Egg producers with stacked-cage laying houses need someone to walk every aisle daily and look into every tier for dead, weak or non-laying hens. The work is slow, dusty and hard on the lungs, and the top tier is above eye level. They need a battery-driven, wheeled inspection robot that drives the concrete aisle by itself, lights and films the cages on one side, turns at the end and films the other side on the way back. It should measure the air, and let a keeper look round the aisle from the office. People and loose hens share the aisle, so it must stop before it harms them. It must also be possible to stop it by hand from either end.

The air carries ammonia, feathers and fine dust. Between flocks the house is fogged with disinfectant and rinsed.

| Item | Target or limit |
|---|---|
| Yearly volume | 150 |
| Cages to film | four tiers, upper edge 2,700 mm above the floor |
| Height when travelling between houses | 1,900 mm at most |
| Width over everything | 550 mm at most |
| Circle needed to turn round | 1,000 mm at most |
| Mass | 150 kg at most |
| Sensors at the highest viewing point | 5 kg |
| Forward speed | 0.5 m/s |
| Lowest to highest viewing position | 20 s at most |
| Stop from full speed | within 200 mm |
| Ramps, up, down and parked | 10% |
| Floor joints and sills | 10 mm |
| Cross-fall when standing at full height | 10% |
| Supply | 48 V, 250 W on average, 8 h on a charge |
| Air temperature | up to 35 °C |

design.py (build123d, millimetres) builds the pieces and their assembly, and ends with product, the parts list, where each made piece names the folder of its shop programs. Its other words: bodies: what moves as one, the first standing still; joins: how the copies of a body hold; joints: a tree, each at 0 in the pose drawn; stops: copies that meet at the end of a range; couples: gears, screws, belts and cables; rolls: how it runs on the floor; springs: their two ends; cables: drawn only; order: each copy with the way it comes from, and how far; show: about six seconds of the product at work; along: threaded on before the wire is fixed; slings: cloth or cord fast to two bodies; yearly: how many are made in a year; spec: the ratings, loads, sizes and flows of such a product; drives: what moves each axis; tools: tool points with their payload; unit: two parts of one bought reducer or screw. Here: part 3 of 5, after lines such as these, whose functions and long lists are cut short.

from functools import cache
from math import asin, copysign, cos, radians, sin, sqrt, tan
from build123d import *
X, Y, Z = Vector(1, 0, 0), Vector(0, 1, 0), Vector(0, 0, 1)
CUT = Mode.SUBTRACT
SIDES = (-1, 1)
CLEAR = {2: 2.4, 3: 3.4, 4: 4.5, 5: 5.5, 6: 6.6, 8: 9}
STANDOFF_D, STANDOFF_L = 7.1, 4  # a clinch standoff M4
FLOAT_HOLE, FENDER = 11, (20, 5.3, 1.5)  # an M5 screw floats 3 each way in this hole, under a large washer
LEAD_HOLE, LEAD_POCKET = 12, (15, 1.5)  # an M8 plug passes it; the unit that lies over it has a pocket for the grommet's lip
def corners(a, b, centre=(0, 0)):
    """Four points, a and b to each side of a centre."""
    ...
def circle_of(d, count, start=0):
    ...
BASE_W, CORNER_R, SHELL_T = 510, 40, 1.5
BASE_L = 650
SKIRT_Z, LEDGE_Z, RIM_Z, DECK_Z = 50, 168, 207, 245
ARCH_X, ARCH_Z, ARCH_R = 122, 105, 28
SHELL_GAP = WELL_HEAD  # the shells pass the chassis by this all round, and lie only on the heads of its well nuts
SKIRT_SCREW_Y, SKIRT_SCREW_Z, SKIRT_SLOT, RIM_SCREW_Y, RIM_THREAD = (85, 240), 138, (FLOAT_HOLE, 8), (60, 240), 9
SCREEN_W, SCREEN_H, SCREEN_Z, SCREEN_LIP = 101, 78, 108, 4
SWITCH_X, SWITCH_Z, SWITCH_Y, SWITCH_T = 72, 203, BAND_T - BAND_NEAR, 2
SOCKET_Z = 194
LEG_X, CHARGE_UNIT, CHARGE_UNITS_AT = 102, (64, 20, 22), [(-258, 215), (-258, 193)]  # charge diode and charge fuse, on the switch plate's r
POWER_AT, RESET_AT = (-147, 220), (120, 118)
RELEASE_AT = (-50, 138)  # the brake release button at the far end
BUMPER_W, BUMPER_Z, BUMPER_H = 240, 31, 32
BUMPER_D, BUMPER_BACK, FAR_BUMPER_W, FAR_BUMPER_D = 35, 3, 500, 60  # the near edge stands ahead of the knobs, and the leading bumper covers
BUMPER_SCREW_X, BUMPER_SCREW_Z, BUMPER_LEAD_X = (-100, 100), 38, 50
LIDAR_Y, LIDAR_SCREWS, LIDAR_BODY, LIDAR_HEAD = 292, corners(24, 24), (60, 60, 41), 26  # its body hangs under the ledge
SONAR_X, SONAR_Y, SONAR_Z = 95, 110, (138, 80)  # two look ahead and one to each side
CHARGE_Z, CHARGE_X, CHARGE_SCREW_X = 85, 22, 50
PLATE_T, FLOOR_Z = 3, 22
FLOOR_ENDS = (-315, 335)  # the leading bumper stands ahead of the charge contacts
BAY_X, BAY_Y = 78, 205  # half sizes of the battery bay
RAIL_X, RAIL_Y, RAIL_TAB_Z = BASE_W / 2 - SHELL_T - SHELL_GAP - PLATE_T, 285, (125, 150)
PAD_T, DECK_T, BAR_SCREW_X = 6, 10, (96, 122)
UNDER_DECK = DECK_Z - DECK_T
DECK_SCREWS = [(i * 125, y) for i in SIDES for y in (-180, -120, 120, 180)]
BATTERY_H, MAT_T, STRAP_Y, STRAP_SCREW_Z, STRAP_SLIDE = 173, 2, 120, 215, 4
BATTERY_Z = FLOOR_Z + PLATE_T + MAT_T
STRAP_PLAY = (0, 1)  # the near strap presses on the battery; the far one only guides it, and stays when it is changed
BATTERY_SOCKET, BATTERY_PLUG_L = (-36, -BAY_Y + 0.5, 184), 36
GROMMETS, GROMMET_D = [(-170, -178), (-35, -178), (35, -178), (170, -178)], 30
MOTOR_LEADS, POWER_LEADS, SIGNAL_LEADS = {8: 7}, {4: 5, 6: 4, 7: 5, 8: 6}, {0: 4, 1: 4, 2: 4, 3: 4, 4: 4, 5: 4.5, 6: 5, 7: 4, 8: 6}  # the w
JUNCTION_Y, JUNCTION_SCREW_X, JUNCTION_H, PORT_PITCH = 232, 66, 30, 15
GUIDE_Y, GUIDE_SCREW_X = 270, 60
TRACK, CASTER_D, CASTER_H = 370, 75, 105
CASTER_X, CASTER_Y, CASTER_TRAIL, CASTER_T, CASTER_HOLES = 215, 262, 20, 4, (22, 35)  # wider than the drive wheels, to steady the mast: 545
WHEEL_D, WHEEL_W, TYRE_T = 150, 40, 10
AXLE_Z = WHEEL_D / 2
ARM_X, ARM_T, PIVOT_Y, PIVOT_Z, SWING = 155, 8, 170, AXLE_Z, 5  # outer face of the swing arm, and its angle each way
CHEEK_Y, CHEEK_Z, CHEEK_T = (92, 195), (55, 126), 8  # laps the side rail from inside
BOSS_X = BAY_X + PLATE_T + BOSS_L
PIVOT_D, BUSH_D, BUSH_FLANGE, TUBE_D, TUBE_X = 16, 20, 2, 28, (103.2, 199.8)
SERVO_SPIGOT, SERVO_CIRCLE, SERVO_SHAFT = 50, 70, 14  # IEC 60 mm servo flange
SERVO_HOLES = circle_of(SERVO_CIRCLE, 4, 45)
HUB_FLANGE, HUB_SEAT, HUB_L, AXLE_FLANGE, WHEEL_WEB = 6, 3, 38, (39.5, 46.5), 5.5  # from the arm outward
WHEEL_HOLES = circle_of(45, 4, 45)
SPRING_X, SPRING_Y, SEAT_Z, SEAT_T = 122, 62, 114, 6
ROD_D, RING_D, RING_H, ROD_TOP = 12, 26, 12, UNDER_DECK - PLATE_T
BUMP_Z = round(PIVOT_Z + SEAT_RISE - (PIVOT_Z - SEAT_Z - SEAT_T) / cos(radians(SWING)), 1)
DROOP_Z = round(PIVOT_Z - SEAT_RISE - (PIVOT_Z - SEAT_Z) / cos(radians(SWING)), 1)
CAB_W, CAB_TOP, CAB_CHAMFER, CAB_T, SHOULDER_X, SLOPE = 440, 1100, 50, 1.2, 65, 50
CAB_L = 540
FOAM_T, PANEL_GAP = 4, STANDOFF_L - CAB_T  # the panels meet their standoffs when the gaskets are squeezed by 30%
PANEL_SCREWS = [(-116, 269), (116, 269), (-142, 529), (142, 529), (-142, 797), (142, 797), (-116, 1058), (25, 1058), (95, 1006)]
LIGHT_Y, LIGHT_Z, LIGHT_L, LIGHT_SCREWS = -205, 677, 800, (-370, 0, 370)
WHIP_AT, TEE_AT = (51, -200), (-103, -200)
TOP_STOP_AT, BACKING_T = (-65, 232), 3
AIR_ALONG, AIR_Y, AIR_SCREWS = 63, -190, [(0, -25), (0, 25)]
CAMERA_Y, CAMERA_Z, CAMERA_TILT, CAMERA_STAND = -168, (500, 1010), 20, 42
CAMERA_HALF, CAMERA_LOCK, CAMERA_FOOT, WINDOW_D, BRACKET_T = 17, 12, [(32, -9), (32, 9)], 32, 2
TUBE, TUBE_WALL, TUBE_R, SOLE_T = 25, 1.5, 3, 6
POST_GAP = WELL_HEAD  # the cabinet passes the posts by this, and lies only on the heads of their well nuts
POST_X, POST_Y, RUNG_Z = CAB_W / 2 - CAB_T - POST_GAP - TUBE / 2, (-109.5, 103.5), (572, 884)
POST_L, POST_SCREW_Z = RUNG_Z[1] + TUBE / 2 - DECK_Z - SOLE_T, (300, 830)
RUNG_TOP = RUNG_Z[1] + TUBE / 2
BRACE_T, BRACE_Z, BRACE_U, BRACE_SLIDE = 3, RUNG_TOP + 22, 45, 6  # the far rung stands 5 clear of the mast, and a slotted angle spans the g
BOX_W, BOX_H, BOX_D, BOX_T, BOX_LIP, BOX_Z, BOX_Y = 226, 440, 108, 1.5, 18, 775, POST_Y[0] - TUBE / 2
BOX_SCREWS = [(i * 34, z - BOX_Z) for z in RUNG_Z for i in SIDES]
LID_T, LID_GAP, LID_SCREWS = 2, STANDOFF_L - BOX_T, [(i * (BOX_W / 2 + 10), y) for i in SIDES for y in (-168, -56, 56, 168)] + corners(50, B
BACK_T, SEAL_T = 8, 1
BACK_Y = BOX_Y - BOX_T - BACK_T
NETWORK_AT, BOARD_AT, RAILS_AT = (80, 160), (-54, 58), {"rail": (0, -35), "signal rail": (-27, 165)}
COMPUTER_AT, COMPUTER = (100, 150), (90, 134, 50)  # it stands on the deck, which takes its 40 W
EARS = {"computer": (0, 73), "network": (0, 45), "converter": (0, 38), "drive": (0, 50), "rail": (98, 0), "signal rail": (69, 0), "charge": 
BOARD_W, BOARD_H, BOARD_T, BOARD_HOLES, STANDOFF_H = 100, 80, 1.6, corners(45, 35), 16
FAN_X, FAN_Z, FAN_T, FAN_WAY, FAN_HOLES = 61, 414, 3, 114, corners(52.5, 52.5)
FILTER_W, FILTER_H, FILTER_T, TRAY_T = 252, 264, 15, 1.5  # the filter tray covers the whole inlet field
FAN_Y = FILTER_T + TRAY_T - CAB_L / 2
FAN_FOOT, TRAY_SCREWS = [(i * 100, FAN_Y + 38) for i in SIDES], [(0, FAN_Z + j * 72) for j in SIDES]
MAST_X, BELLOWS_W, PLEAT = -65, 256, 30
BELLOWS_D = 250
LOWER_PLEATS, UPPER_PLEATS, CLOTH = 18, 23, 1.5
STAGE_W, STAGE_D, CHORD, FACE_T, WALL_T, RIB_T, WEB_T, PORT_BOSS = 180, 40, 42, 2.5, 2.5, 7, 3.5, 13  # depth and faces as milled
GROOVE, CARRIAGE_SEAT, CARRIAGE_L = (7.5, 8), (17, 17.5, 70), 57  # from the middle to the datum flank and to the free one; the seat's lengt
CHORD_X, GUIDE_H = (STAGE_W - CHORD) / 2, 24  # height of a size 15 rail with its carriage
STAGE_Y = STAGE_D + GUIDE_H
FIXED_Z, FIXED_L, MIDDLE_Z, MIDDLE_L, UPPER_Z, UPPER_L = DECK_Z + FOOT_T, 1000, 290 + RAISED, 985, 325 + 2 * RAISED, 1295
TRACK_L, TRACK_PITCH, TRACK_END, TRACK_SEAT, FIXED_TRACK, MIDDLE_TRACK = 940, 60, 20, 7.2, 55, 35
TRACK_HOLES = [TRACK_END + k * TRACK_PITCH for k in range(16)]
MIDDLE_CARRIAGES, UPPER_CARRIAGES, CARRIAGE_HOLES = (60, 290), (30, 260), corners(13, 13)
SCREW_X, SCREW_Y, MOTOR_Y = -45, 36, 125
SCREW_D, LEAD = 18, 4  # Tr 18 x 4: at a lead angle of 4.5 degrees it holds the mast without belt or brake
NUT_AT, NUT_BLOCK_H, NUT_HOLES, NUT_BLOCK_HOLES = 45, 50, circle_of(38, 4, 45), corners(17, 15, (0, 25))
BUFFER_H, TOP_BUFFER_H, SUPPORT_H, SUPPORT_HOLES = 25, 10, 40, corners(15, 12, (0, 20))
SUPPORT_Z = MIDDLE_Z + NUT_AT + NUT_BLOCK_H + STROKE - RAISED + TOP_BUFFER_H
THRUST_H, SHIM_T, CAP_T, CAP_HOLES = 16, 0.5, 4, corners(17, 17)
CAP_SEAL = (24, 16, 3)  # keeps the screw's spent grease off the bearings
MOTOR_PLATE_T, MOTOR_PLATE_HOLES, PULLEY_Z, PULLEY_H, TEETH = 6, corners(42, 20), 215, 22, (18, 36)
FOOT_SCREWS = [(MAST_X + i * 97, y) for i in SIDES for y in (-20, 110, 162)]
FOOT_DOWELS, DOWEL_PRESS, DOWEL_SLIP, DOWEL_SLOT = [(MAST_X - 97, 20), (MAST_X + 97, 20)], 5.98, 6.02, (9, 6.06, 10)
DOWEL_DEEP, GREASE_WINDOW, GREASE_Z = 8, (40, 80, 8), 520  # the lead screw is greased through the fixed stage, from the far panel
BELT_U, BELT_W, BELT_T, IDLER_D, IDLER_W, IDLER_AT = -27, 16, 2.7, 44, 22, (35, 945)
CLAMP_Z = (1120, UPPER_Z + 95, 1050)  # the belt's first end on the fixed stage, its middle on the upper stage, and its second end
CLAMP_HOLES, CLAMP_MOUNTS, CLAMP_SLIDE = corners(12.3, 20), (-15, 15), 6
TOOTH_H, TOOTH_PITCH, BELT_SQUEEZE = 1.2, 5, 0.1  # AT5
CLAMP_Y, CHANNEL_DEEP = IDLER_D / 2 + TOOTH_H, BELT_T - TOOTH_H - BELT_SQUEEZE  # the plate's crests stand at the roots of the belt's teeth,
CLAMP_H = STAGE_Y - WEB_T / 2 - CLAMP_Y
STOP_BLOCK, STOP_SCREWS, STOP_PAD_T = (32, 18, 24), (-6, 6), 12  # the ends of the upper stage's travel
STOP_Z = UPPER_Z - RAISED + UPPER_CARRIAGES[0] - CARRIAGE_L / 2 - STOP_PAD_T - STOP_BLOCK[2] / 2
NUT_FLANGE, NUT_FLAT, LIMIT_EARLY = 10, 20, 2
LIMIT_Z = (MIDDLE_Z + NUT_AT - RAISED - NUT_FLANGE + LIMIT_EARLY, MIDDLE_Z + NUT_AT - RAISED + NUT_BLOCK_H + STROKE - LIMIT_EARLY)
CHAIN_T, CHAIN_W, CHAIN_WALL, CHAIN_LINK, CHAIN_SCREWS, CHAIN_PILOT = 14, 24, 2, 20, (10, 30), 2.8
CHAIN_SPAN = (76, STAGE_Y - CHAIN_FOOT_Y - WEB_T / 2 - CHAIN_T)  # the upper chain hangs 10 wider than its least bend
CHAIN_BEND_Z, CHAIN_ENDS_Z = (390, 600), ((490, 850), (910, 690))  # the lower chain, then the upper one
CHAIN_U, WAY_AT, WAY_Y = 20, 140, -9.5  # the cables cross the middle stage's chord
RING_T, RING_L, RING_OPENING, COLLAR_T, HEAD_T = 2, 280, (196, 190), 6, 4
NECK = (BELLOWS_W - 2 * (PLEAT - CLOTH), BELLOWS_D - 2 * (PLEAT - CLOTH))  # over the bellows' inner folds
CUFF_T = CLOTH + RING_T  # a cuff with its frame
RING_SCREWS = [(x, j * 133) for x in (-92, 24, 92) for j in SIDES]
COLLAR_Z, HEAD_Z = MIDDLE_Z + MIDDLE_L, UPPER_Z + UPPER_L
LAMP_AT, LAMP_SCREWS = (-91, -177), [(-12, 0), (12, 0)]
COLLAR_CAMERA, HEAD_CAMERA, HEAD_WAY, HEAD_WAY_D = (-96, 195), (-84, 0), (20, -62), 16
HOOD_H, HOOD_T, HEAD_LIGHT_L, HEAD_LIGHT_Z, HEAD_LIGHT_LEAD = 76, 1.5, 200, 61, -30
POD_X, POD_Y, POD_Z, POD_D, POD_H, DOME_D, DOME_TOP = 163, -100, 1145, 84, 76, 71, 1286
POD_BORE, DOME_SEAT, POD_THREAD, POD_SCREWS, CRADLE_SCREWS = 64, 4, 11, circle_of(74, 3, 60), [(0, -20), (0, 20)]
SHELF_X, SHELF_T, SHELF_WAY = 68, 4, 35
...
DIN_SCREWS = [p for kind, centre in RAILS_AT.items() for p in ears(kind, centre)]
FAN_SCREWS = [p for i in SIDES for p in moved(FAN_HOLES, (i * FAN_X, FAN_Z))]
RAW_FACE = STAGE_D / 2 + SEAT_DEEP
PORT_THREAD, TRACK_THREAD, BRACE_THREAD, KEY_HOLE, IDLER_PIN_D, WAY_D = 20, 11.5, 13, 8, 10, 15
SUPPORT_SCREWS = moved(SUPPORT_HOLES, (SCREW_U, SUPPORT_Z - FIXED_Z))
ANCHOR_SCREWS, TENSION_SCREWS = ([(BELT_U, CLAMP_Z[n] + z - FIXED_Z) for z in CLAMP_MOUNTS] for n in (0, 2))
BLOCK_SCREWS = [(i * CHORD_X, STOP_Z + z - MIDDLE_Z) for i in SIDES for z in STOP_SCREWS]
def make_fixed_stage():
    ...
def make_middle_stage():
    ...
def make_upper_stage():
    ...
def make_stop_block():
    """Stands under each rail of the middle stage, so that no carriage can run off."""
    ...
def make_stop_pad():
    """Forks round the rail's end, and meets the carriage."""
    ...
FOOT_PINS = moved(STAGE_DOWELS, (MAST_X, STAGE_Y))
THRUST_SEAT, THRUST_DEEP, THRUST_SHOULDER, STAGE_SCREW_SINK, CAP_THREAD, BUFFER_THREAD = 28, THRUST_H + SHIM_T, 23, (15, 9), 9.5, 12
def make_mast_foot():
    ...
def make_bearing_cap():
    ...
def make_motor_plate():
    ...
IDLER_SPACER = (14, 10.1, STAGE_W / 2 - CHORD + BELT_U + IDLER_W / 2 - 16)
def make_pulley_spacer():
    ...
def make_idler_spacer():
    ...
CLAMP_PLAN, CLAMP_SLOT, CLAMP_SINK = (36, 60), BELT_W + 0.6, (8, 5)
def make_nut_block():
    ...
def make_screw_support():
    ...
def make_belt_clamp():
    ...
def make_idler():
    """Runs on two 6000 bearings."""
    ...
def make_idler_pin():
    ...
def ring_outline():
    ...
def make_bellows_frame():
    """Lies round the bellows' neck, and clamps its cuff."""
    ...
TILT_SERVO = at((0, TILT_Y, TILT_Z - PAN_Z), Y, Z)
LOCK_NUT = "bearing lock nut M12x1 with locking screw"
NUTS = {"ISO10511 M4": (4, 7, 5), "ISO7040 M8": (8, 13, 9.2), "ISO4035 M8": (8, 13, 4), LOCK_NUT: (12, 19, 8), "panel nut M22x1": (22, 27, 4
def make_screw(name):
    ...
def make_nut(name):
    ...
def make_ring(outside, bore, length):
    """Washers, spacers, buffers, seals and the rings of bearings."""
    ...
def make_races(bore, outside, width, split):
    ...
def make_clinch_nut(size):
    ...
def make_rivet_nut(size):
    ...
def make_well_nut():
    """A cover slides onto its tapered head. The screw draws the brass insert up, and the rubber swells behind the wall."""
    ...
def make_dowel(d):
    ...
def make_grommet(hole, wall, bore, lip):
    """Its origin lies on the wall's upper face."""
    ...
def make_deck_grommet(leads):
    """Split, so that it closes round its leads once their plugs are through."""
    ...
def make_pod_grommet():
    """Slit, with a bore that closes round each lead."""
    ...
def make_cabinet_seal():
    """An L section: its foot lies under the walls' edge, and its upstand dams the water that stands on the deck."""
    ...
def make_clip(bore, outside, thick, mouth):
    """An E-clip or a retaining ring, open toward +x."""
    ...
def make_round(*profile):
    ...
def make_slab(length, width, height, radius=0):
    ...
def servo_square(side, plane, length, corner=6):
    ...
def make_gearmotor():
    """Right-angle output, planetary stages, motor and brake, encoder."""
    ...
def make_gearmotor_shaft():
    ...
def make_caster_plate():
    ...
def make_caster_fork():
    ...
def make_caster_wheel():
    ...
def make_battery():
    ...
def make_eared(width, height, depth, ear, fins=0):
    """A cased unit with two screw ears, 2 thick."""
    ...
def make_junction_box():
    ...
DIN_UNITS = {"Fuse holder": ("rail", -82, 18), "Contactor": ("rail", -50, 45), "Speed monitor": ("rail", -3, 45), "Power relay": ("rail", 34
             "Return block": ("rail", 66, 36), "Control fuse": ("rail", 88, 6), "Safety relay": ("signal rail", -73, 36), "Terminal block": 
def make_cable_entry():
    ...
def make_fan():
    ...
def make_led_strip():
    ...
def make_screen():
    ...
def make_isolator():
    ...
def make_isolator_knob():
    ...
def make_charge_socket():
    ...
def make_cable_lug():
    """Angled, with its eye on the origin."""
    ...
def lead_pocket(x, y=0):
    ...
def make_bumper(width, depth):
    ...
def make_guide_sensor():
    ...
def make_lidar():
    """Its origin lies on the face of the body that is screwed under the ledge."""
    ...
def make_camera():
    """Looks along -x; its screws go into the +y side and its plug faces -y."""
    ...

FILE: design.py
def make_air_sensor():
    with BuildPart() as sensor:
        with BuildSketch():
            RectangleRounded(78, 70, 4)
        extrude(amount=45)
        with Locations((0, 0, 45)), GridLocations(9, 0, 7, 1):
            Box(3, 50, 6, mode=CUT)
        holes(4, level(AIR_SCREWS, 0), Z, 9)
        lead_pocket(0)
    return sensor.part


def make_whip_aerial():
    with BuildPart() as aerial:
        turned((0, -10), (4, -10), (4, 0), (7, 0), (7, 5), (5, 7), (5, 12), (0, 12))
        boss(7, [(0, 0, 10)], Vector(-sin(radians(9)), 0, cos(radians(9))), 127)
    return aerial.part


def make_rail():
    with BuildPart() as rail:
        with BuildSketch():
            half = [(7.5, 0), (7.5, -3), (6, -4.5), (6, -7.5), (7.5, -9), (7.5, -12.5)]
            Polygon(*half[::-1], *[(-x, y) for x, y in half], align=None)
        extrude(amount=TRACK_L)
        with Locations([at((0, -12.5, z), -Y) for z in TRACK_HOLES]):
            CounterBoreHole(CLEAR[4] / 2, 3.75, 12.5 - TRACK_SEAT, 13)
    return rail.part


def make_carriage():
    with BuildPart() as carriage:
        with BuildSketch():
            half = [(17, -GUIDE_H), (17, -4.5), (6.04, -4.5), (6.04, -7.48), (7.54, -8.98), (7.54, -12.54)]
            Polygon(*half, *[(-x, y) for x, y in half[::-1]], align=None)
        extrude(amount=CARRIAGE_L / 2, both=True)
        for j in SIDES:
            block(-17, 17, -GUIDE_H, 0.6 - GUIDE_H, j * 20, j * CARRIAGE_L / 2, CUT)  # end caps with wipers
        holes(4, upright(CARRIAGE_HOLES, -GUIDE_H), Y, 7.5)
    return carriage.part


PULLEY_KEY, PULLEY_KEY_L = PULLEY_Z + 13 - FIXED_Z, 14
# The lock nut's thread runs on 1.5 under the pulley and ends in a relief, so the nut has 4 in hand to clamp pulley, spacer and bearings.
LOCK_THREAD, LOCK_RELIEF = (PULLEY_Z - 10 - FIXED_Z, PULLEY_Z + 1.5 - FIXED_Z), 2.5
SCREW_TOP, JOURNAL_D = SUPPORT_Z + SUPPORT_H - 8 - FIXED_Z, 10.01  # m5 in the 6000 bearing


def make_lead_screw():
    """Its origin is the shoulder that stands on the thrust bearings."""
    (end, relief), r = LOCK_THREAD, SCREW_D / 2  # the threads are drawn plain
    with BuildPart() as screw:
        turned((0, end), (5.4, end), (6, end + 0.6), (6, relief), (5.2, relief), (5.2, relief + LOCK_RELIEF), (6, relief + LOCK_RELIEF), (6, 0), (7.7, 0), (8, 0.8), (8, 5), (r, 6),
               (r, SCREW_TOP - 5), (7, SCREW_TOP - 3), (7, SCREW_TOP), (JOURNAL_D / 2, SCREW_TOP), (JOURNAL_D / 2, SCREW_TOP + 10), (0, SCREW_TOP + 10))
        block(3.5, 7, -2, 2, PULLEY_KEY - PULLEY_KEY_L / 2, PULLEY_KEY + PULLEY_KEY_L / 2, CUT)
    return screw.part


def make_lead_nut():
    with BuildPart() as nut:
        with BuildSketch():
            Circle(24)
            Rectangle(48, 2 * NUT_FLAT, mode=Mode.INTERSECT)
        extrude(amount=-NUT_FLANGE)
        boss(28, [(0, 0, 0)], Z, 37)
        holes(SCREW_D + 0.1, [(0, 0, 37)], -Z, 37 + NUT_FLANGE)
        holes(CLEAR[5], level(NUT_HOLES, 0), -Z, NUT_FLANGE)
    return nut.part


LIFT_MOTOR_L, LIFT_PLUGS = 150, (-10, 10)


def make_lift_motor():
    with BuildPart() as motor:
        servo_square(60, Plane.XY, LIFT_MOTOR_L - 28, 2)
        servo_square(56, Plane.XY.offset(LIFT_MOTOR_L - 28), 28, 12)
        with Locations(level(circle_of(SERVO_CIRCLE + 4, 4, 45), 8)):
            Cylinder(7, LIFT_MOTOR_L, align=(Align.CENTER, Align.CENTER, Align.MIN), mode=CUT)
        boss(SERVO_SPIGOT, [(0, 0, 0)], -Z, 3)
        boss(14, [(x, 0, LIFT_MOTOR_L) for x in LIFT_PLUGS], Z, 6)
        holes(17.06, [(0, 0, -3)], Z, 90)
        holes(CLEAR[5], level(SERVO_HOLES, 0), Z, 8)
    return motor.part


def make_lift_motor_shaft():
    with BuildPart() as shaft:
        turned((0, -29.8), (7, -29.8), (7, -8), (8.5, -8), (8.5, 86.9), (0, 86.9))
        block(4, 9, -2.5, 2.5, -28, -10)
        holes(5, [(0, 0, -29.8)], Z, 13)
    return shaft.part


def pulley_radius(teeth):
    """Over the tips of an HTD 5M pulley."""
    return round(teeth * 5 / radians(360) - 0.57, 2)


def make_pulley(teeth, bore, key, key_top, flange=0):
    with BuildPart() as pulley:
        with BuildSketch():
            Circle(pulley_radius(teeth))
            with PolarLocations(pulley_radius(teeth) - 0.5, teeth):
                Circle(1.6, mode=CUT)
        extrude(amount=PULLEY_H)
        if flange:
            boss(flange, [(0, 0, 0), (0, 0, PULLEY_H - 2.5)], Z, 2.5)
        holes(bore, [(0, 0, 0)], Z, PULLEY_H)
        block(0, key_top, -key / 2, key / 2, 0, PULLEY_H, CUT)
    return pulley.part


def make_belt(first, second, centres, thick, width):
    """A closed belt round two radii; the second lies along +x."""
    lean = asin((first - second) / centres)
    with BuildPart() as belt:
        with BuildSketch():
            for grow, mode in ((thick, Mode.ADD), (0, CUT)):
                a, b = first + grow, second + grow
                p, q = (a * sin(lean), a * cos(lean)), (centres + b * sin(lean), b * cos(lean))
                with BuildLine():
                    Line(p, q)
                    ThreePointArc(q, (centres + b, 0), (q[0], -q[1]))
                    Line((q[0], -q[1]), (p[0], -p[1]))
                    ThreePointArc((p[0], -p[1]), (-a, 0), p)
                make_face(mode=mode)
        extrude(amount=width / 2, both=True, dir=Z)
    return belt.part


def make_clamp_plate():
    """Its grooves take twelve teeth of the belt."""
    with BuildPart() as plate:
        add(make_slab(*CLAMP_PLAN, 6))
        with BuildSketch(Plane.YZ), GridLocations(TOOTH_PITCH, 0, CLAMP_PLAN[1] // TOOTH_PITCH, 1):
            Trapezoid(3.7, TOOTH_H, 65, align=(Align.CENTER, Align.MIN))
        extrude(amount=CLAMP_PLAN[0], both=True, mode=CUT)
        holes(4, level(CLAMP_HOLES, 0), Z, 6)
    return plate.part


CHAIN_INSERTS = [(CHAIN_SPAN[1] + CHAIN_T / 2, 0, CHAIN_ENDS_Z[1][1] - CHAIN_BEND_Z[1] - z) for z in CHAIN_SCREWS], -X, 6


def make_drag_chain(span, first, second, inserts=None):
    """Hangs as a U. Two screws go through the outer wall at each end, or into threaded inserts there."""
    with BuildPart() as chain:
        for inset, mode in ((0, Mode.ADD), (CHAIN_WALL, CUT)):
            half = CHAIN_T / 2 - inset
            with BuildSketch(Plane.XZ):
                with Locations((span / 2, 0)):
                    Circle(span / 2 + half)
                    Circle(span / 2 - half, mode=CUT)
                    Rectangle(2 * span, span, align=(Align.CENTER, Align.MIN), mode=CUT)
                for x, length in ((0, first), (span, second)):
                    with Locations((x, 0)):
                        Rectangle(2 * half, length, align=(Align.CENTER, Align.MIN))
            extrude(amount=CHAIN_W / 2 - inset, both=True, mode=mode)
        for x, length, out in ((0, first, -1), (span, second, 1)):
            links = [length - CHAIN_SCREWS[0] - k * CHAIN_LINK for k in range(int(length // CHAIN_LINK))]
            with Locations([(x - out * CHAIN_T / 2, 0, z) for z in links]):
                Box(2 * CHAIN_WALL, CHAIN_W - 2 * CHAIN_WALL, CHAIN_LINK / 2, mode=CUT)
            holes(4.2, [(x, 0, length - z) for z in CHAIN_SCREWS], out * X, CHAIN_T)
        if inserts:
            boss(7, *inserts)
            holes(4, *inserts)
    return chain.part


def make_bellows(length, pleats):
    """Each end has a neck for its frame, and a flat cuff that takes the frame's screws."""
    def pleated(inset):
        neck, step = inset + PLEAT - CLOTH, (length - 2 * CUFF_T) / 2 / pleats
        folds = [(neck, 0), *((inset if k % 2 else neck, CUFF_T + k * step) for k in range(2 * pleats + 1)), (neck, length)]
        return Solid.make_loft([Wire.make_rect(BELLOWS_W - 2 * f, BELLOWS_D - 2 * f, Plane.XY.offset(z)) for f, z in folds], ruled=True)

    with BuildPart() as bellows:
        add(pleated(0).cut(pleated(2 * CLOTH)), clean=False)
        with BuildSketch(Plane.XY, Plane.XY.offset(length - CLOTH)):
            add(ring_outline())
            Rectangle(NECK[0] - 2 * CLOTH, NECK[1] - 2 * CLOTH, mode=CUT)
        extrude(amount=CLOTH, clean=False)
    return bellows.part


def make_pod_servo():
    with BuildPart() as servo:
        block(-17, 6, -6, 6, -30, -4)
        block(-24.5, 13.5, -6, 6, *SERVO_EAR_Z)
        holes(2.4, level(SERVO_EARS, SERVO_EAR_Z[0]), Z, 2)
        holes(5.06, [(0, 0, -4)], -Z, 8)
    return servo.part


def make_pod_horn():
    with BuildPart() as horn:
        turned((0, -11.9), (2.5, -11.9), (2.5, -3), (8.5, -3), (8.5, 0), (0, 0))
        holes(2, level(HORN_HOLES, 0), -Z, 3)
    return horn.part


def make_pod_camera():
    with BuildPart() as camera:
        block(19, 26, -7, 7, -7, 7)
        boss(8, [(26, 0, 0)], X, 4)
    return camera.part


def make_pod_dome():
    r, wall = DOME_D / 2, TILT_Z - POD_Z - POD_H + DOME_SEAT
    with BuildPart() as dome:
        with BuildSketch(Plane.XZ):
            with BuildLine():
                Polyline((r - 2, 0), (r - 2, -wall), (r, -wall), (r, 0))
                RadiusArc((r, 0), (0, r), -r)
                Line((0, r), (0, r - 2))
                RadiusArc((0, r - 2), (r - 2, 0), r - 2)
            make_face()
        revolve(axis=Axis.Z)
    return dome.part


# ======== Places. Left comes before right, and near before far.
TURN = Rot(0, 0, 180)
ENDS = (Location(), TURN)
CASTERS = corners(CASTER_X, CASTER_Y)
BACK = at((0, BACK_Y, BOX_Z), -Y)
BOX = at((0, BOX_Y, BOX_Z), -Y)
SCREEN = at((0, -BASE_L / 2, SCREEN_Z), -Y)
HOOD_Z, TRAY_Z = HEAD_Z + HEAD_T, COLLAR_Z + COLLAR_T
PAD_TOP, BAR_TOP, BELT_X = ARCH_Z + PAD_T, ARCH_Z + 2 * PAD_T, MAST_X + BELT_U
BOX_NUT_FACES = [at((x, BOX_Y, BOX_Z + z), -Y) for x, z in BOX_SCREWS]
RAILS = [Pos(x, y - STAGE_D / 2, z) for y, z in ((STAGE_Y, FIXED_Z + FIXED_TRACK), (0, MIDDLE_Z + MIDDLE_TRACK)) for x in BRACE_X]
CARRIAGES = [Pos(x, y - STAGE_D / 2, foot + z) for y, foot, heights in ((STAGE_Y, MIDDLE_Z, MIDDLE_CARRIAGES), (0, UPPER_Z, UPPER_CARRIAGES)) for x in BRACE_X for z in heights]
IDLERS = [at((BELT_X + IDLER_W / 2, 0, MIDDLE_Z + z), X) for z in IDLER_AT]
CLAMPS = [at((BELT_X, j * CLAMP_Y, z), j * Y) for j, z in zip((1, -1, 1), CLAMP_Z)]

CHAINS = [Pos(MAST_X + STAGE_W / 2 + CHAIN_T / 2, 0, CHAIN_BEND_Z[0]), at((MAST_X + CHAIN_U, -(WEB_T + CHAIN_T) / 2, CHAIN_BEND_Z[1]), Z, -Y)]
BRACKETS = [Pos(CAB_T - CAB_W / 2, CAMERA_Y, z) for z in CAMERA_Z] + [Pos(MAST_X + u, y, z) * Rot(0, -90, 0) for (u, y), z in ((COLLAR_CAMERA, TRAY_Z), (HEAD_CAMERA, HOOD_Z))]
CAMERAS = [Pos((b * Pos(CAMERA_STAND, 0, 0)).position) * Rot(0, -CAMERA_TILT, 0) for b in BRACKETS]
SWITCHES = [at((x, SWITCH_Y, z), -Y) for x, z in ((-SWITCH_X, SWITCH_Z), (SWITCH_X, SWITCH_Z), (0, SOCKET_Z))]
BUTTONS = [at((x, -BASE_L / 2, z), -Y) for x, z in (POWER_AT, RESET_AT)] + [at((RELEASE_AT[0], BASE_L / 2, RELEASE_AT[1]), Y)]
SONARS = [at((i * SONAR_X, BASE_L / 2, SONAR_Z[0]), Y) for i in SIDES] + [at((i * RAIL_X, SONAR_Y, SONAR_Z[1]), i * X) for i in SIDES]
BUMPERS = [end * at((0, -abs(y), BUMPER_Z), -Y) for end, y in zip(ENDS, FLOOR_ENDS)]
CHARGER = at((0, BASE_L / 2, CHARGE_Z), Y)
LEG = at((LEG_X, 0, 0), X)
SKIRT_HOLES = [at((i * BASE_W / 2, j * y, SKIRT_SCREW_Z), i * X) for i in SIDES for j in SIDES for y in SKIRT_SCREW_Y]
WALL_HOLES = [at((i * CAB_W / 2, y, z), i * X) for i in SIDES for y in POST_Y for z in POST_SCREW_Z]
BRACE_HOLES = [at((x, STAGE_Y + RAW_FACE + BRACE_T, BRACE_Z), Y) for x in BRACE_X]
BRACE_SLOTS = [Pos(x, POST_Y[1], RUNG_TOP + BRACE_T) for x, _, _ in BRACE_NUTS]
CONTACTS = [CHARGER * Pos(i * CHARGE_X, 0, CHARGE_T - CONTACT_SUNK) for i in SIDES]
TOP_STOP, AIR = Pos(*TOP_STOP_AT, CAB_TOP), SHOULDER.location * Pos(AIR_ALONG, AIR_Y)
LIGHT, HEAD_LIGHT = at((-CAB_W / 2, LIGHT_Y, LIGHT_Z), -X, Z), at((MAST_X - BELLOWS_W / 2, 0, HOOD_Z + HEAD_LIGHT_Z), -X)
HEAD_LIGHT_SCREWS = (30 - HEAD_LIGHT_L / 2, HEAD_LIGHT_L / 2 - 30)
PAN = Pos(POD_X, POD_Y, PAN_Z)
SERVOS = [PAN, PAN * TILT_SERVO]
PANEL_Y, FILTER = CAB_L / 2 + PANEL_GAP, at((0, FAN_Y, FAN_Z), -Y)
DIN_PLACES = {name: (x, RAILS_AT[kind][1]) for name, (kind, x, _) in DIN_UNITS.items()}
FLIP = Rot(180, 0, 0)


def hub(side, out=0):
    """On the axle of a drive wheel, out from the swing arm's outer face."""
    return at((side * (ARM_X + out), 0, AXLE_Z), side * X)


def pivot(side, x, way=1):
    return at((side * x, PIVOT_Y, PIVOT_Z), way * side * X)


def on(place, points, z=0, flip=False):
    return [place * Pos(x, y, z) * (FLIP if flip else Location()) for x, y in points]


def down(points, z, by=(0, 0)):
    return on(Pos(*by), points, z)


def up(points, z, by=(0, 0)):
    return on(Pos(*by), points, z, True)


def facing(way, points):
    return [at(p, way) for p in points]


MAST, ORIGIN = (MAST_X, 0), [(0, 0)]
# Each fastener: its catalogue name, and its places, with z toward the head. Screws into tapped metal take medium thread lock.
FASTENERS = {
    "Caster screw": ("ISO4762 M8x20", [p for c in CASTERS for p in down(corners(*CASTER_HOLES), PAD_TOP, c)]),
    "Caster nut": ("ISO7040 M8", [p for c in CASTERS for p in up(corners(*CASTER_HOLES), CASTER_H - CASTER_T, c)]),
    "Bar screw": ("ISO4762 M6x12", [p for end in ENDS[::-1] for p in on(end, BAR_SCREWS, BAR_TOP)]),
    "Strap nut": ("CLINCH M5", [at((i * (BAY_X - PLATE_T), j * STRAP_Y, STRAP_SCREW_Z + play), -i * X) for j, play in zip(SIDES, STRAP_PLAY) for i in SIDES]),
    "Bumper nut": ("CLINCH M5", [p for b in BUMPERS for p in on(b, [(x, BUMPER_SCREW_Z - BUMPER_Z) for x in BUMPER_SCREW_X], -PLATE_T, True)]),
    "Guide nut": ("CLINCH M4", down([(i * GUIDE_SCREW_X, GUIDE_Y) for i in SIDES], FLOOR_Z + PLATE_T)),
    "Leg nut": ("CLINCH M4", on(LEG, CHARGE_UNIT_SCREWS, -SWITCH_T, True)),
    "Leg screw": ("ISO7380 M4x8", on(LEG, CHARGE_UNIT_SCREWS, 2)),
    "Housing screw": ("ISO4762 M5x25", [p for i in SIDES for p in on(hub(i), SERVO_HOLES, HUB_FLANGE)]),
    "Wheel screw": ("ISO7380 M6x12", [p for i in SIDES for p in on(hub(i), WHEEL_HOLES, WEB_OUT)]),
    "Rod screw": ("ISO7380 M8x16", down([(i * SPRING_X, SPRING_Y) for i in SIDES], UNDER_DECK) + up([(i * SPRING_X, SPRING_Y) for i in SIDES], DROOP_Z - RING_H - 2)),
    "Strap screw": ("ISO7380 M5x8", [at((i * (BAY_X + PLATE_T), j * STRAP_Y, STRAP_SCREW_Z + play), i * X) for i in SIDES for j, play in zip(SIDES, STRAP_PLAY)]),
    "Deck nut": ("CLINCH M6", up(DECK_SCREWS, ROD_TOP)),
    "Deck screw": ("ISO10642 M6x20", down(DECK_SCREWS, DECK_Z)),
    "Bumper screw": ("ISO7380 M5x8", [p for b in BUMPERS for p in on(b, [(x, BUMPER_SCREW_Z - BUMPER_Z) for x in BUMPER_SCREW_X], BUMPER_BACK)]),
    "Junction screw": ("ISO7380 M4x8", down(corners(JUNCTION_SCREW_X, JUNCTION_Y), BAR_TOP + 2) + up([(i * GUIDE_SCREW_X, GUIDE_Y) for i in SIDES], FLOOR_Z - 2)),
    "Skirt screw": ("ISO7380 M5x20", [p * Pos(0, 0, FENDER[2]) for p in SKIRT_HOLES]),
    "Rim screw": ("ISO7380 M4x8", [at(mouth + out * SHELL_T, out) for mouth, out in RIM_SCREWS]),
    "Screen screw": ("ISO7380 M4x8", on(SCREEN, SCREEN_SCREWS, -SCREEN_DEEP - SCREEN_DRAW - SHELL_T, True)),
    "Lidar screw": ("ISO7380 M4x8", down(LIDAR_SCREWS, LEDGE_Z, (0, LIDAR_Y))),
    "Charge block screw": ("ISO7380 M4x12", on(CHARGER, [(i * CHARGE_SCREW_X, 0) for i in SIDES], -SHELL_T, True)),
    "Contact nut": ("ISO4035 M8", [p for z in (0, -5) for p in on(CHARGER, [(i * CHARGE_X, 0) for i in SIDES], z, True)]),
    "Panel nut": ("panel nut M22x1", [SWITCHES[0] * Pos(0, 0, -SWITCH_T) * FLIP, SWITCHES[1], SWITCHES[2] * Pos(0, 0, -SWITCH_T) * FLIP, TOP_STOP * Pos(0, 0, -CAB_T - BACKING_T) * FLIP]),
    "Button nut": ("panel nut M16x1", [p for b in BUTTONS for p in on(b, ORIGIN, -SHELL_T, True)]),
    "Sonar nut": ("panel nut M18x1", [p for s, t in zip(SONARS, (SHELL_T, SHELL_T, CHEEK_T, CHEEK_T)) for p in on(s, ORIGIN, -t, True)]),
    "Rail screw": ("ISO4762 M4x16", [r * at((0, -TRACK_SEAT, z), -Y) for r in RAILS for z in TRACK_HOLES]),
    "Carriage screw": ("ISO4762 M4x8", [c * at((x, -GUIDE_H - FACE_T, z), -Y) for c in CARRIAGES for x, z in CARRIAGE_HOLES]),
    "Stop screw": ("ISO4762 M4x30", facing(-Y, upright(moved(BLOCK_SCREWS, (MAST_X, MIDDLE_Z)), -RAW_FACE - STOP_BLOCK[1]))),
    "Cap screw": ("ISO4762 M4x12", down(CAP_HOLES, FIXED_Z + CAP_T, (SCREW_X, SCREW_Y))),
    "Lead nut screw": ("ISO4762 M5x20", up(NUT_HOLES, MIDDLE_Z + NUT_AT - NUT_FLANGE, (SCREW_X, SCREW_Y))),
    "Screw lock nut": (LOCK_NUT, up([(SCREW_X, SCREW_Y)], PULLEY_Z)),
    "Motor plate screw": ("ISO4762 M6x25", down(MOTOR_PLATE_HOLES, FIXED_Z, (SCREW_X, MOTOR_Y))),
    "Motor screw": ("ISO4762 M5x16", down(SERVO_HOLES, DECK_Z + 8, (SCREW_X, MOTOR_Y))),
    "Pulley screw": ("ISO7380 M5x12", up([(SCREW_X, MOTOR_Y)], PULLEY_Z - 1.5)),
    "Stage screw": ("ISO4762 M8x25", up([(x, STAGE_Y) for x in BRACE_X], DECK_Z + STAGE_SCREW_SINK[1])),
    "Web screw": ("ISO4762 M6x12", facing(Y, upright(moved(SUPPORT_SCREWS + ANCHOR_SCREWS + TENSION_SCREWS, (MAST_X, FIXED_Z)), STAGE_Y + WEB_T / 2))
                  + facing(-Y, upright(moved(NUT_BLOCK_HOLES, (SCREW_X, MIDDLE_Z + NUT_AT)), -WEB_T / 2) + [(BELT_X, WEB_T / 2 - WALL_T - STAGE_Y, CLAMP_Z[1] + z) for z in CLAMP_MOUNTS])),
    "Clamp screw": ("ISO4762 M4x40", [p for c in CLAMPS for p in on(c, CLAMP_HOLES, CLAMP_H - CLAMP_SINK[1])]),
    "Chain screw": ("TAPPING 3.5x6.5", [chain * at((x, 0, end - bend - z), way * X) for chain, bend, x, end, way in (
        (CHAINS[0], CHAIN_BEND_Z[0], CHAIN_WALL - CHAIN_T / 2, CHAIN_ENDS_Z[0][0], 1), (CHAINS[0], CHAIN_BEND_Z[0], CHAIN_SPAN[0] + CHAIN_T / 2 - CHAIN_WALL, CHAIN_ENDS_Z[0][1], -1),
        (CHAINS[1], CHAIN_BEND_Z[1], CHAIN_WALL - CHAIN_T / 2, CHAIN_ENDS_Z[1][0], 1)) for z in CHAIN_SCREWS]),
    "Chain bolt": ("ISO7380 M4x8", facing(-Y, [(MAST_X + CHAIN_U, -STAGE_Y - STAGE_D / 2, CHAIN_ENDS_Z[1][1] - z) for z in CHAIN_SCREWS])),
    "Foot screw": ("ISO4762 M6x30", down(FOOT_SCREWS, FIXED_Z)),
    "Sole screw": ("ISO4762 M6x16", down(SOLE_SCREWS, DECK_Z + SOLE_T)),
    "Brace screw": ("ISO4762 M5x16", [p * Pos(0, 0, FENDER[2]) for p in BRACE_HOLES + BRACE_SLOTS]),
    "Hanger screw": ("ISO7380 M4x12", facing(-Y, [(x, POST_Y[1] - TUBE / 2 - BRACKET_T, RUNG_Z[1]) for x in HANGER_SCREW_X])),
    "Fan plate screw": ("ISO7380 M4x10", down(FAN_FOOT, DECK_Z + FAN_T)),
    "Fan screw": ("TAPPING 4.8x16", facing(-Y, upright(FAN_SCREWS, FAN_Y))),
    "Tray nut": ("CLINCH M4", facing(Y, upright(TRAY_SCREWS, FAN_Y + FAN_T))),
    "Tray screw": ("ISO7380 M4x8", facing(-Y, upright(TRAY_SCREWS, FAN_Y - TRAY_T))),
    "Computer screw": ("ISO7380 M4x8", down(ears("computer", COMPUTER_AT), DECK_Z + 2)),
    "Box screw": ("ISO4762 M5x20", on(BACK, BOX_SCREWS, SEAL_T)),
    "Unit screw": ("ISO7380 M4x8", on(BACK, UNIT_SCREWS, 2) + on(BACK, DIN_SCREWS, 1)),
    "Board screw": ("ISO7380 M3x6", on(BACK, moved(BOARD_HOLES, BOARD_AT), STANDOFF_H - BACK_T + BOARD_T)),
    "Lid screw": ("ISO7380 M4x8", on(BOX, LID_SCREWS, BOX_D + LID_GAP + LID_T)),
    "Roof nut": ("CLINCH M4", up(RING_SCREWS, CAB_TOP - CAB_T, MAST)),
    "Panel screw": ("ISO7380 M4x8", [p for j in SIDES for p in facing(j * Y, upright(PANEL_SCREWS, j * (PANEL_Y + CAB_T)))]),
    "Wall screw": ("ISO7380 M5x20", [p * Pos(0, 0, FENDER[2]) for p in WALL_HOLES]),
    "Light screw": ("ISO7380 M4x8", on(LIGHT, [(x, 0) for x in LIGHT_SCREWS], -CAB_T, True) + on(HEAD_LIGHT, [(x, 0) for x in HEAD_LIGHT_SCREWS], -HOOD_T, True)),
    "Camera screw": ("ISO7380 M4x8", [c * at((x, CAMERA_HALF + BRACKET_T, 0), Y) for c in CAMERAS for x in (0, CAMERA_LOCK)]),
    "Bracket screw": ("ISO7380 M4x10", [b * at((-t, y, z), -X) for b, t in zip(BRACKETS, (CAB_T, CAB_T, COLLAR_T, HEAD_T)) for y, z in CAMERA_FOOT]),
    "Bracket nut": ("CLINCH M4", [b * at((BRACKET_T, y, z), X) for b in BRACKETS for y, z in CAMERA_FOOT]),
    "Aerial nut": ("ISO4035 M8", up([WHIP_AT, TEE_AT], CAB_TOP - CAB_T)),
    "Air sensor screw": ("ISO7380 M4x8", on(AIR, AIR_SCREWS, -CAB_T, True)),
    "Shelf screw": ("ISO7380 M4x8", on(SHOULDER.location, moved(SHELF_FOOT, (0, POD_Y)), -CAB_T - DOUBLER_T, True)),
    "Pod screw": ("ISO7380 M4x12", up(POD_SCREWS, POD_Z - SHELF_T, (POD_X, POD_Y))),
    "Cradle screw": ("TAPPING 4.2x16", up(CRADLE_SCREWS, POD_Z - SHELF_T, (POD_X, POD_Y))),
    "Servo screw": ("TAPPING 2.2x6.5", [p for s in SERVOS for p in on(s, SERVO_EARS, SERVO_EAR_Z[1])]),
    "Horn screw": ("ISO4762 M2x5", on(SERVOS[0], HORN_HOLES[1::2], 3) + on(SERVOS[1], HORN_HOLES[::2], 2.5)),
    "Roof screw": ("ISO7380 M4x8", down(RING_SCREWS, CAB_TOP + CUFF_T, MAST)),
    "Frame screw": ("ISO7380 M4x20", down(RING_SCREWS, TRAY_Z + CUFF_T, MAST) + down(RING_SCREWS, HOOD_Z + STANDOFF_L, MAST)),
    "Frame nut": ("ISO10511 M4", up(RING_SCREWS, COLLAR_Z - CUFF_T, MAST) + up(RING_SCREWS, HEAD_Z - CUFF_T, MAST)),
    "Port screw": ("ISO7380 M8x20", down([(x, 0) for x in BRACE_X], TRAY_Z) + down([(x, -STAGE_Y) for x in BRACE_X], HOOD_Z)),
    "Lamp screw": ("ISO7380 M4x12", up(moved(LAMP_SCREWS, LAMP_AT), COLLAR_Z, MAST)),
}


def fitted(name):
    kind, places = FASTENERS[name]
    shape = make_nut(kind) if kind in NUTS else make_clinch_nut(int(kind[-1])) if kind.startswith("CLINCH") else make_screw(kind)
    return [place * shape for place in places]


if __name__ == "__main__":
    side_panel, bulkhead, side_rail, strap = make_side_panel(), make_bulkhead(), make_side_rail(), make_battery_strap()
    caster_pad, bay_bar, lug, standoff = make_caster_pad(), make_bay_bar(), make_cable_lug(), make_ring(STANDOFF_D, 4, STANDOFF_L)
    swing_arm, spring_seat, pivot_tube, pivot_pin = make_swing_arm(), make_spring_seat(), make_pivot_tube(), make_pivot_pin()
    housing, axle, wheel_hub, gearmotor, gearmotor_shaft = make_bearing_housing(), make_axle(), make_wheel_hub(), make_gearmotor(), make_gearmotor_shaft()
    spring_rod, spring_guide, wheel_spring = make_spring_rod(), make_spring_guide(), make_wheel_spring()
    bush = make_round((8.02, -BUSH_FLANGE), (13, -BUSH_FLANGE), (13, 0), (BUSH_D / 2 + 0.03, 0), (BUSH_D / 2 + 0.03, 20), (8.02, 20))  # s7 outside
    wheel_races, thrust_races, small_races = make_races(25, 47, 12, 32), make_races(12, 28, 8, 17.1), make_races(10, 26, 8, 15.1)
    caster_plate, caster_fork, caster_wheel = make_caster_plate(), make_caster_fork(), make_caster_wheel()
    stop_button = make_round((0, -36), (10, -36), (10, -12), (11, -12), (11, 0), (14.5, 0), (14.5, 5), (9, 6), (9, 13), (14.5, 14), (14.5, 19), (11, 22), (0, 23))
    push_button = make_round((0, -28), (7, -28), (7, -14), (8, -14), (8, 0), (10, 0), (10, 1), (9, 2), (6.5, 2), (6.5, 3), (0, 3))
    sonar = make_round((0, -28), (9, -28), (9, 0), (12, 0), (12, 2), (11, 3), (7, 3), (7, 2), (0, 2))
    axle_cap = make_round((0, 0), (5.3, 0), (5.3, -10), (6.6, -10), (7.3, -8), (7.3, 0), (12, 0), (12, 2), (11, 2.5), (0, 2.5))
    pivot_cheek, pivot_boss, well_nut, fender = make_pivot_cheek(), make_pivot_boss(), make_well_nut(), make_ring(*FENDER)
    floor_grommet, lead_grommet, charge_unit = make_grommet(LEAD_HOLE, PLATE_T, 4, 1), make_grommet(LEAD_HOLE, CAB_T, 4, 1), make_eared(*CHARGE_UNIT, EARS["charge"])
    grommet, pod_grommet = make_deck_grommet(MOTOR_LEADS), make_pod_grommet()
    buffer = make_round((0, -10), (3, -10), (3, 0), (12.5, 0), (12.5, BUFFER_H - 2), (10.5, BUFFER_H), (0, BUFFER_H))
    limit_switch = make_round((0, -8), (4, -8), (4, 0), (6.5, 0), (6.5, 3), (4, 3), (4, 10), (0, 10))
    tee_stem = make_round((0, -10), (4, -10), (4, 0), (7, 0), (7, 4), (5, 5), (5, 39), (0, 39))
    junction, contact, stop_block, stop_pad = make_junction_box(), make_charge_contact(), make_stop_block(), make_stop_pad()
    battery_plug = make_round((8, -9), (11, -9), (11, 0), (13, 0), (13, 16), (11, 17), (11, BATTERY_PLUG_L - 2), (9, BATTERY_PLUG_L), (8, BATTERY_PLUG_L))  # its shell; insert and gland are not drawn
    rail, carriage, idler, idler_pin, idler_spacer, belt_clamp = make_rail(), make_carriage(), make_idler(), make_idler_pin(), make_idler_spacer(), make_belt_clamp()
    clamp_plate = make_clamp_plate()
    post, box_rung, tie, sole, entry, fan = make_post(), make_box_rung(), make_tie(), make_sole(), make_cable_entry(), make_fan()
    converter, servo_drive = make_eared(44, 64, 26, EARS["converter"], 4), make_eared(60, 88, 35, EARS["drive"], 5)
    panel_gasket, bellows_frame, camera, camera_bracket = make_panel_gasket(), make_bellows_frame(), make_camera(), make_camera_bracket()
    window, pod_servo, pod_horn = make_round((0, 0), (20, 0), (20, 2.5), (19.5, 3), (0, 3)), make_pod_servo(), make_pod_horn()
    pivot_clip, idler_clip, bore_ring, axle_ring = make_clip(12, 23, 1.3, 10.5), make_clip(8, 16, 1, 6.9), make_clip(42.5, 49.5, 1.75, 8), make_clip(23.9, 30, 1.2, 3)
    box_nut, hanger_nut, foot_dowel, stage_dowel = make_rivet_nut(5), make_rivet_nut(4), make_dowel(6), make_dowel(4)
    chains = [make_drag_chain(span, ends[0] - bend, ends[1] - bend, inserts) for span, ends, bend, inserts in zip(CHAIN_SPAN, CHAIN_ENDS_Z, CHAIN_BEND_Z, (None, CHAIN_INSERTS))]

    assembly = Compound(children=[
        Location() * make_floor_plate(),  # Floor plate-1
        *[turn * side_panel for turn in ENDS[::-1]],  # Side panel
        *[Pos(0, j * (BAY_Y + PLATE_T / 2), 0) * turn * bulkhead for j in SIDES for turn in ENDS[::-1]],  # Bulkhead
        *[Pos(i * (RAIL_X + PLATE_T / 2), 0, 0) * side_rail for i in SIDES],  # Side rail
        *[Pos(i * (RAIL_X - CHEEK_T / 2), 0, 0) * pivot_cheek for i in SIDES],  # Pivot cheek
        *[pivot(i, BAY_X + PLATE_T) * pivot_boss for i in SIDES],  # Pivot boss
        *[place * Pos(0, 0, -SHELL_T - SHELL_GAP) * well_nut for place in SKIRT_HOLES],  # Skirt nut
        *[place * fender for place in SKIRT_HOLES],  # Skirt washer
        *[place * floor_grommet for place in (Pos(0, GUIDE_Y, FLOOR_Z + PLATE_T), at((BUMPER_LEAD_X, FLOOR_ENDS[1] - PLATE_T, BUMPER_SCREW_Z), -Y))],  # Floor grommet
        *[Pos(0, 0, ARCH_Z + PAD_T / 2) * turn * caster_pad for turn in (TURN, FLIP, TURN * FLIP, Location())],  # Caster pad
        *[end * Pos(0, 0, PAD_TOP) * bay_bar for end in ENDS[::-1]],  # Bay bar
        Pos(0, 0, FLOOR_Z + PLATE_T) * make_battery_mat(),  # Battery mat-1
        Pos(0, 0, BATTERY_Z) * make_battery(),  # Battery-1
        at(BATTERY_SOCKET, -Y) * battery_plug,  # Battery plug-1
        *[Pos(0, j * STRAP_Y, BATTERY_Z + BATTERY_H + play) * strap for j, play in zip(SIDES, STRAP_PLAY)],  # Battery strap
        Pos(0, 0, DECK_Z) * make_deck(),  # Deck-1
        *[Pos(x, y, DECK_Z) * grommet for x, y in GROMMETS[::3]],  # Grommet
        Pos(*GROMMETS[1], DECK_Z) * make_deck_grommet(POWER_LEADS),  # Power grommet-1
        Pos(*GROMMETS[2], DECK_Z) * make_deck_grommet(SIGNAL_LEADS),  # Signal grommet-1
        Pos(0, 0, DECK_Z) * make_cabinet_seal(),  # Cabinet seal-1
        *[Pos(x, y, 0) * caster_plate for x, y in CASTERS],  # Caster plate
        *[Pos(x, y, 0) * caster_fork for x, y in CASTERS],  # Caster fork
        *[at((x, y - CASTER_TRAIL, CASTER_D / 2), X) * caster_wheel for x, y in CASTERS],  # Caster wheel
        *[Pos(i * (ARM_X - ARM_T / 2), 0, AXLE_Z) * swing_arm for i in SIDES],  # Swing arm
        *[turn * Pos(SPRING_X, i * SPRING_Y, SEAT_Z) * spring_seat for i, turn in zip(SIDES, ENDS[::-1])],  # Spring seat
        *[pivot(i, TUBE_X[0]) * pivot_tube for i in SIDES],  # Pivot tube
        *[pivot(i, x, way) * bush for i in SIDES for x, way in zip(TUBE_X, (1, -1))],  # Pivot bush
        *[pivot(i, BOSS_X) * pivot_pin for i in SIDES],  # Pivot pin
        *[at((i * (BOSS_X + PIVOT_CLIP), PIVOT_Y, PIVOT_Z), i * X, -Z) * pivot_clip for i in SIDES],  # Pivot clip
        *[hub(i, -ARM_T) * gearmotor for i in SIDES],  # Wheel gearmotor
        *[hub(i, -ARM_T) * gearmotor_shaft for i in SIDES],  # Wheel gearmotor shaft
        *[hub(i) * housing for i in SIDES],  # Bearing housing
        *[hub(i, HUB_SEAT + z) * wheel_races[0] for i in SIDES for z in (0, 12)],  # Wheel bearing inner
        *[hub(i, HUB_SEAT + z) * wheel_races[1] for i in SIDES for z in (0, 12)],  # Wheel bearing outer
        *[hub(i, HUB_CLIP) * bore_ring for i in SIDES],  # Housing circlip
        *[hub(i, HUB_L - 7) * make_ring(47, 30, 7) for i in SIDES],  # Lip seal
        *[hub(i) * axle for i in SIDES],  # Axle
        *[hub(i, HUB_SEAT - 1.2) * axle_ring for i in SIDES],  # Axle circlip
        *[hub(i, AXLE_OUTSIDE[-1][1]) * axle_cap for i in SIDES],  # Axle cap
        *[hub(i) * wheel_hub for i in SIDES],  # Wheel hub
        *[hub(i, TYRE_AT) * make_ring(WHEEL_D, 2 * RIM_R + 0.08, WHEEL_W) for i in SIDES],  # Tyre
        *[Pos(i * SPRING_X, SPRING_Y, ROD_TOP - ROD_L) * spring_rod for i in SIDES],  # Spring rod

        *[Pos(i * SPRING_X, SPRING_Y, ROD_TOP - SLEEVE_L) * spring_guide for i in SIDES],  # Spring guide
        *[Pos(i * SPRING_X, SPRING_Y, SEAT_Z + SEAT_T) * wheel_spring for i in SIDES],  # Wheel spring
        *[Pos(i * SPRING_X, SPRING_Y, z) * make_ring(RING_D, ROD_D - 0.4, RING_H) for z in (BUMP_Z, DROOP_Z - RING_H) for i in SIDES],  # Arm buffer
        *[Pos(i * SPRING_X, SPRING_Y, DROOP_Z - RING_H - 2) * make_ring(24, 8.4, 2) for i in SIDES],  # Rod washer
        BUMPERS[0] * make_bumper(BUMPER_W, BUMPER_D),  # Bumper edge-1
        BUMPERS[1] * make_bumper(FAR_BUMPER_W, FAR_BUMPER_D),  # Far bumper-1
        *[Pos(0, j * JUNCTION_Y, BAR_TOP) * junction for j in SIDES],  # Junction box
        at((0, GUIDE_Y, FLOOR_Z), -Z) * make_guide_sensor(),  # Guide sensor-1
        Location() * make_near_skirt(),  # Near skirt-1
        TURN * make_far_skirt(),  # Far skirt-1
        Location() * make_near_ledge(),  # Near ledge-1
        TURN * make_far_ledge(),  # Far ledge-1
        Location() * make_near_light_band(),  # Near light band-1
        TURN * make_far_light_band(),  # Far light band-1
        Location() * make_near_rim(),  # Near rim-1
        TURN * make_far_rim(),  # Far rim-1
        Pos(0, 0, UNDER_DECK) * make_led_strip(),  # LED strip-1
        Location() * make_switch_plate(),  # Switch plate-1
        SCREEN * make_screen(),  # Screen-1
        SCREEN * Pos(0, 2, 2) * make_slab(84, 51, 1),  # Screen glass-1
        SCREEN * make_screen_clamp(),  # Screen clamp-1
        *[place * stop_button for place in (SWITCHES[0], TOP_STOP)],  # Stop button
        SWITCHES[1] * make_isolator(),  # Isolator-1
        SWITCHES[1] * make_isolator_knob(),  # Isolator knob-1
        SWITCHES[2] * make_charge_socket(),  # Charge socket-1
        LEG * Pos(*CHARGE_UNITS_AT[0]) * charge_unit,  # Charge diode-1
        LEG * Pos(*CHARGE_UNITS_AT[1]) * charge_unit,  # Charge fuse-1
        BUTTONS[0] * push_button,  # Power button-1
        BUTTONS[1] * push_button,  # Reset button-1
        BUTTONS[2] * push_button,  # Brake release button-1
        *[place * sonar for place in SONARS],  # Ultrasonic sensor
        Pos(0, LIDAR_Y, LEDGE_Z - SHELL_T) * make_lidar(),  # Lidar-1
        CHARGER * make_charge_block(),  # Charge block-1
        *[place * contact for place in CONTACTS],  # Charge contact
        *[place * lug for place in on(CHARGER, [(i * CHARGE_X, 0) for i in SIDES], -4, True)],  # Cable lug
        Pos(0, 0, DECK_Z) * make_mast_foot(),  # Mast foot-1
        *[Pos(x, y, DECK_Z - DOWEL_DEEP) * foot_dowel for x, y in FOOT_DOWELS],  # Foot dowel
        *[Pos(x, y, FIXED_Z - DOWEL_DEEP) * stage_dowel for x, y in FOOT_PINS],  # Stage dowel
        Pos(SCREW_X, SCREW_Y, FIXED_Z - THRUST_DEEP) * make_ring(27.9, 20, SHIM_T),  # Thrust shim-1
        *[Pos(SCREW_X, SCREW_Y, FIXED_Z - z) * thrust_races[0] for z in (THRUST_H, THRUST_H / 2)],  # Thrust bearing inner
        *[Pos(SCREW_X, SCREW_Y, FIXED_Z - z) * thrust_races[1] for z in (THRUST_H, THRUST_H / 2)],  # Thrust bearing outer
        Pos(SCREW_X, SCREW_Y, FIXED_Z) * make_bearing_cap(),  # Bearing cap-1
        Pos(SCREW_X, SCREW_Y, FIXED_Z + CAP_T - CAP_SEAL[2]) * make_ring(*CAP_SEAL),  # Cap seal-1
        Pos(SCREW_X, SCREW_Y, FIXED_Z) * make_lead_screw(),  # Lead screw-1
        Pos(SCREW_X, SCREW_Y, MIDDLE_Z + NUT_AT) * make_lead_nut(),  # Lead nut-1
        Pos(SCREW_X, SCREW_Y, MIDDLE_Z + NUT_AT) * make_nut_block(),  # Nut block-1
        Pos(SCREW_X, SCREW_Y, PULLEY_Z + PULLEY_H) * make_pulley_spacer(),  # Pulley spacer-1
        Pos(SCREW_X + 5.5, SCREW_Y, FIXED_Z + PULLEY_KEY - PULLEY_KEY_L / 2) * make_slab(4, 4, PULLEY_KEY_L),  # Pulley key-1
        Pos(SCREW_X, SCREW_Y, PULLEY_Z) * make_pulley(TEETH[1], 12, 4, 7.8),  # Screw pulley-1
        Pos(SCREW_X, MOTOR_Y, DECK_Z) * make_motor_plate(),  # Motor plate-1
        Pos(SCREW_X, MOTOR_Y, DECK_Z) * make_lift_motor(),  # Lift motor-1
        Pos(SCREW_X, MOTOR_Y, DECK_Z) * make_lift_motor_shaft(),  # Lift motor shaft-1
        Pos(SCREW_X, MOTOR_Y, PULLEY_Z) * make_pulley(TEETH[0], SERVO_SHAFT, KEY_W, KEY_TOP, 34),  # Motor pulley-1
        Pos(SCREW_X, MOTOR_Y, PULLEY_Z - 1.5) * make_ring(20, 5.3, 1.5),  # Pulley washer-1
        at((SCREW_X, SCREW_Y, PULLEY_Z + PULLEY_H / 2), Z, Y) * make_belt(pulley_radius(TEETH[1]), pulley_radius(TEETH[0]), MOTOR_Y - SCREW_Y, 2.1, 15),  # Drive belt-1
        Pos(SCREW_X, SCREW_Y, SUPPORT_Z) * make_screw_support(),  # Screw support-1
        Pos(SCREW_X, SCREW_Y, SUPPORT_Z - TOP_BUFFER_H) * make_ring(34, 20, TOP_BUFFER_H),  # Top buffer-1
        Pos(SCREW_X, SCREW_Y, FIXED_Z + SCREW_TOP) * small_races[0],  # Support bearing inner-1
        Pos(SCREW_X, SCREW_Y, FIXED_Z + SCREW_TOP) * small_races[1],  # Support bearing outer-1
        *[Pos(x, 0, FIXED_Z) * buffer for x in BRACE_X],  # Foot buffer
        *[at((SCREW_X, STAGE_Y + WEB_T / 2, z), Y) * limit_switch for z in LIMIT_Z],  # Limit switch
        Pos(MAST_X, STAGE_Y, FIXED_Z) * make_fixed_stage(),  # Fixed stage-1
        Pos(MAST_X, 0, MIDDLE_Z) * make_middle_stage(),  # Middle stage-1
        at((MAST_X + STAGE_W / 2, WAY_Y, MIDDLE_Z + WAY_AT), X) * make_grommet(WAY_D, CHORD, WAY_D - 3, 1),  # Cable sleeve-1
        Pos(MAST_X, -STAGE_Y, UPPER_Z) * make_upper_stage(),  # Upper stage-1
        *[place * rail for place in RAILS],  # Rail
        *[place * carriage for place in CARRIAGES],  # Carriage
        *[Pos(x, -RAW_FACE, STOP_Z) * stop_block for x in BRACE_X],  # Stop block
        *[Pos(x, -RAW_FACE, z) * stop_pad for x, z in [*((x, STOP_Z + STOP_BLOCK[2] / 2) for x in BRACE_X), (BRACE_X[1], COLLAR_Z - STOP_PAD_T)]],  # Stop pad
        *[place * idler for place in IDLERS],  # Idler
        *[place * Pos(0, 0, z) * small_races[0] for place in IDLERS for z in (-16, -8)],  # Idler bearing inner
        *[place * Pos(0, 0, z) * small_races[1] for place in IDLERS for z in (-16, -8)],  # Idler bearing outer
        *[place * Pos(0, 0, -16 - IDLER_SPACER[2]) * idler_spacer for place in IDLERS],  # Idler spacer
        *[at((MAST_X - STAGE_W / 2, 0, MIDDLE_Z + z), X) * idler_pin for z in IDLER_AT],  # Idler pin
        *[place * Pos(0, 0, 0.2) * idler_clip for place in IDLERS],  # Idler clip
        at((BELT_X, 0, MIDDLE_Z + IDLER_AT[0]), X, Z) * make_belt(IDLER_D / 2, IDLER_D / 2, IDLER_AT[1] - IDLER_AT[0], BELT_T, BELT_W),  # Stage belt-1
        *[place * belt_clamp for place in CLAMPS],  # Belt clamp
        *[place * FLIP * clamp_plate for place in CLAMPS],  # Clamp plate
        CHAINS[0] * chains[0],  # Lower drag chain-1
        CHAINS[1] * chains[1],  # Upper drag chain-1
        Location() * make_chain_hanger(),  # Chain hanger-1
        *[turn * Pos(0, i * sum(POST_Y) / 2, DECK_Z) * sole for i, turn in zip(SIDES, ENDS[::-1])],  # Sole
        *[turn * Pos(POST_X, i * y, DECK_Z + SOLE_T + POST_L / 2) * post for i, turn in zip(SIDES, ENDS[::-1]) for y in POST_Y],  # Post
        *[place * Pos(0, 0, -CAB_T - POST_GAP) * well_nut for place in WALL_HOLES],  # Post nut
        *[place * fender for place in WALL_HOLES],  # Wall washer
        *[Pos(0, POST_Y[0], z) * box_rung for z in RUNG_Z],  # Box rung
        *[place * box_nut for place in BOX_NUT_FACES],  # Box nut
        Pos(0, POST_Y[1], RUNG_Z[1]) * make_mast_rung(),  # Mast rung-1
        *[Pos(0, POST_Y[1], RUNG_Z[1]) * at(p, -Y) * hanger_nut for p in HANGER_NUTS],  # Hanger nut
        *[place * Pos(0, 0, -BRACE_T) * box_nut for place in BRACE_SLOTS],  # Brace nut
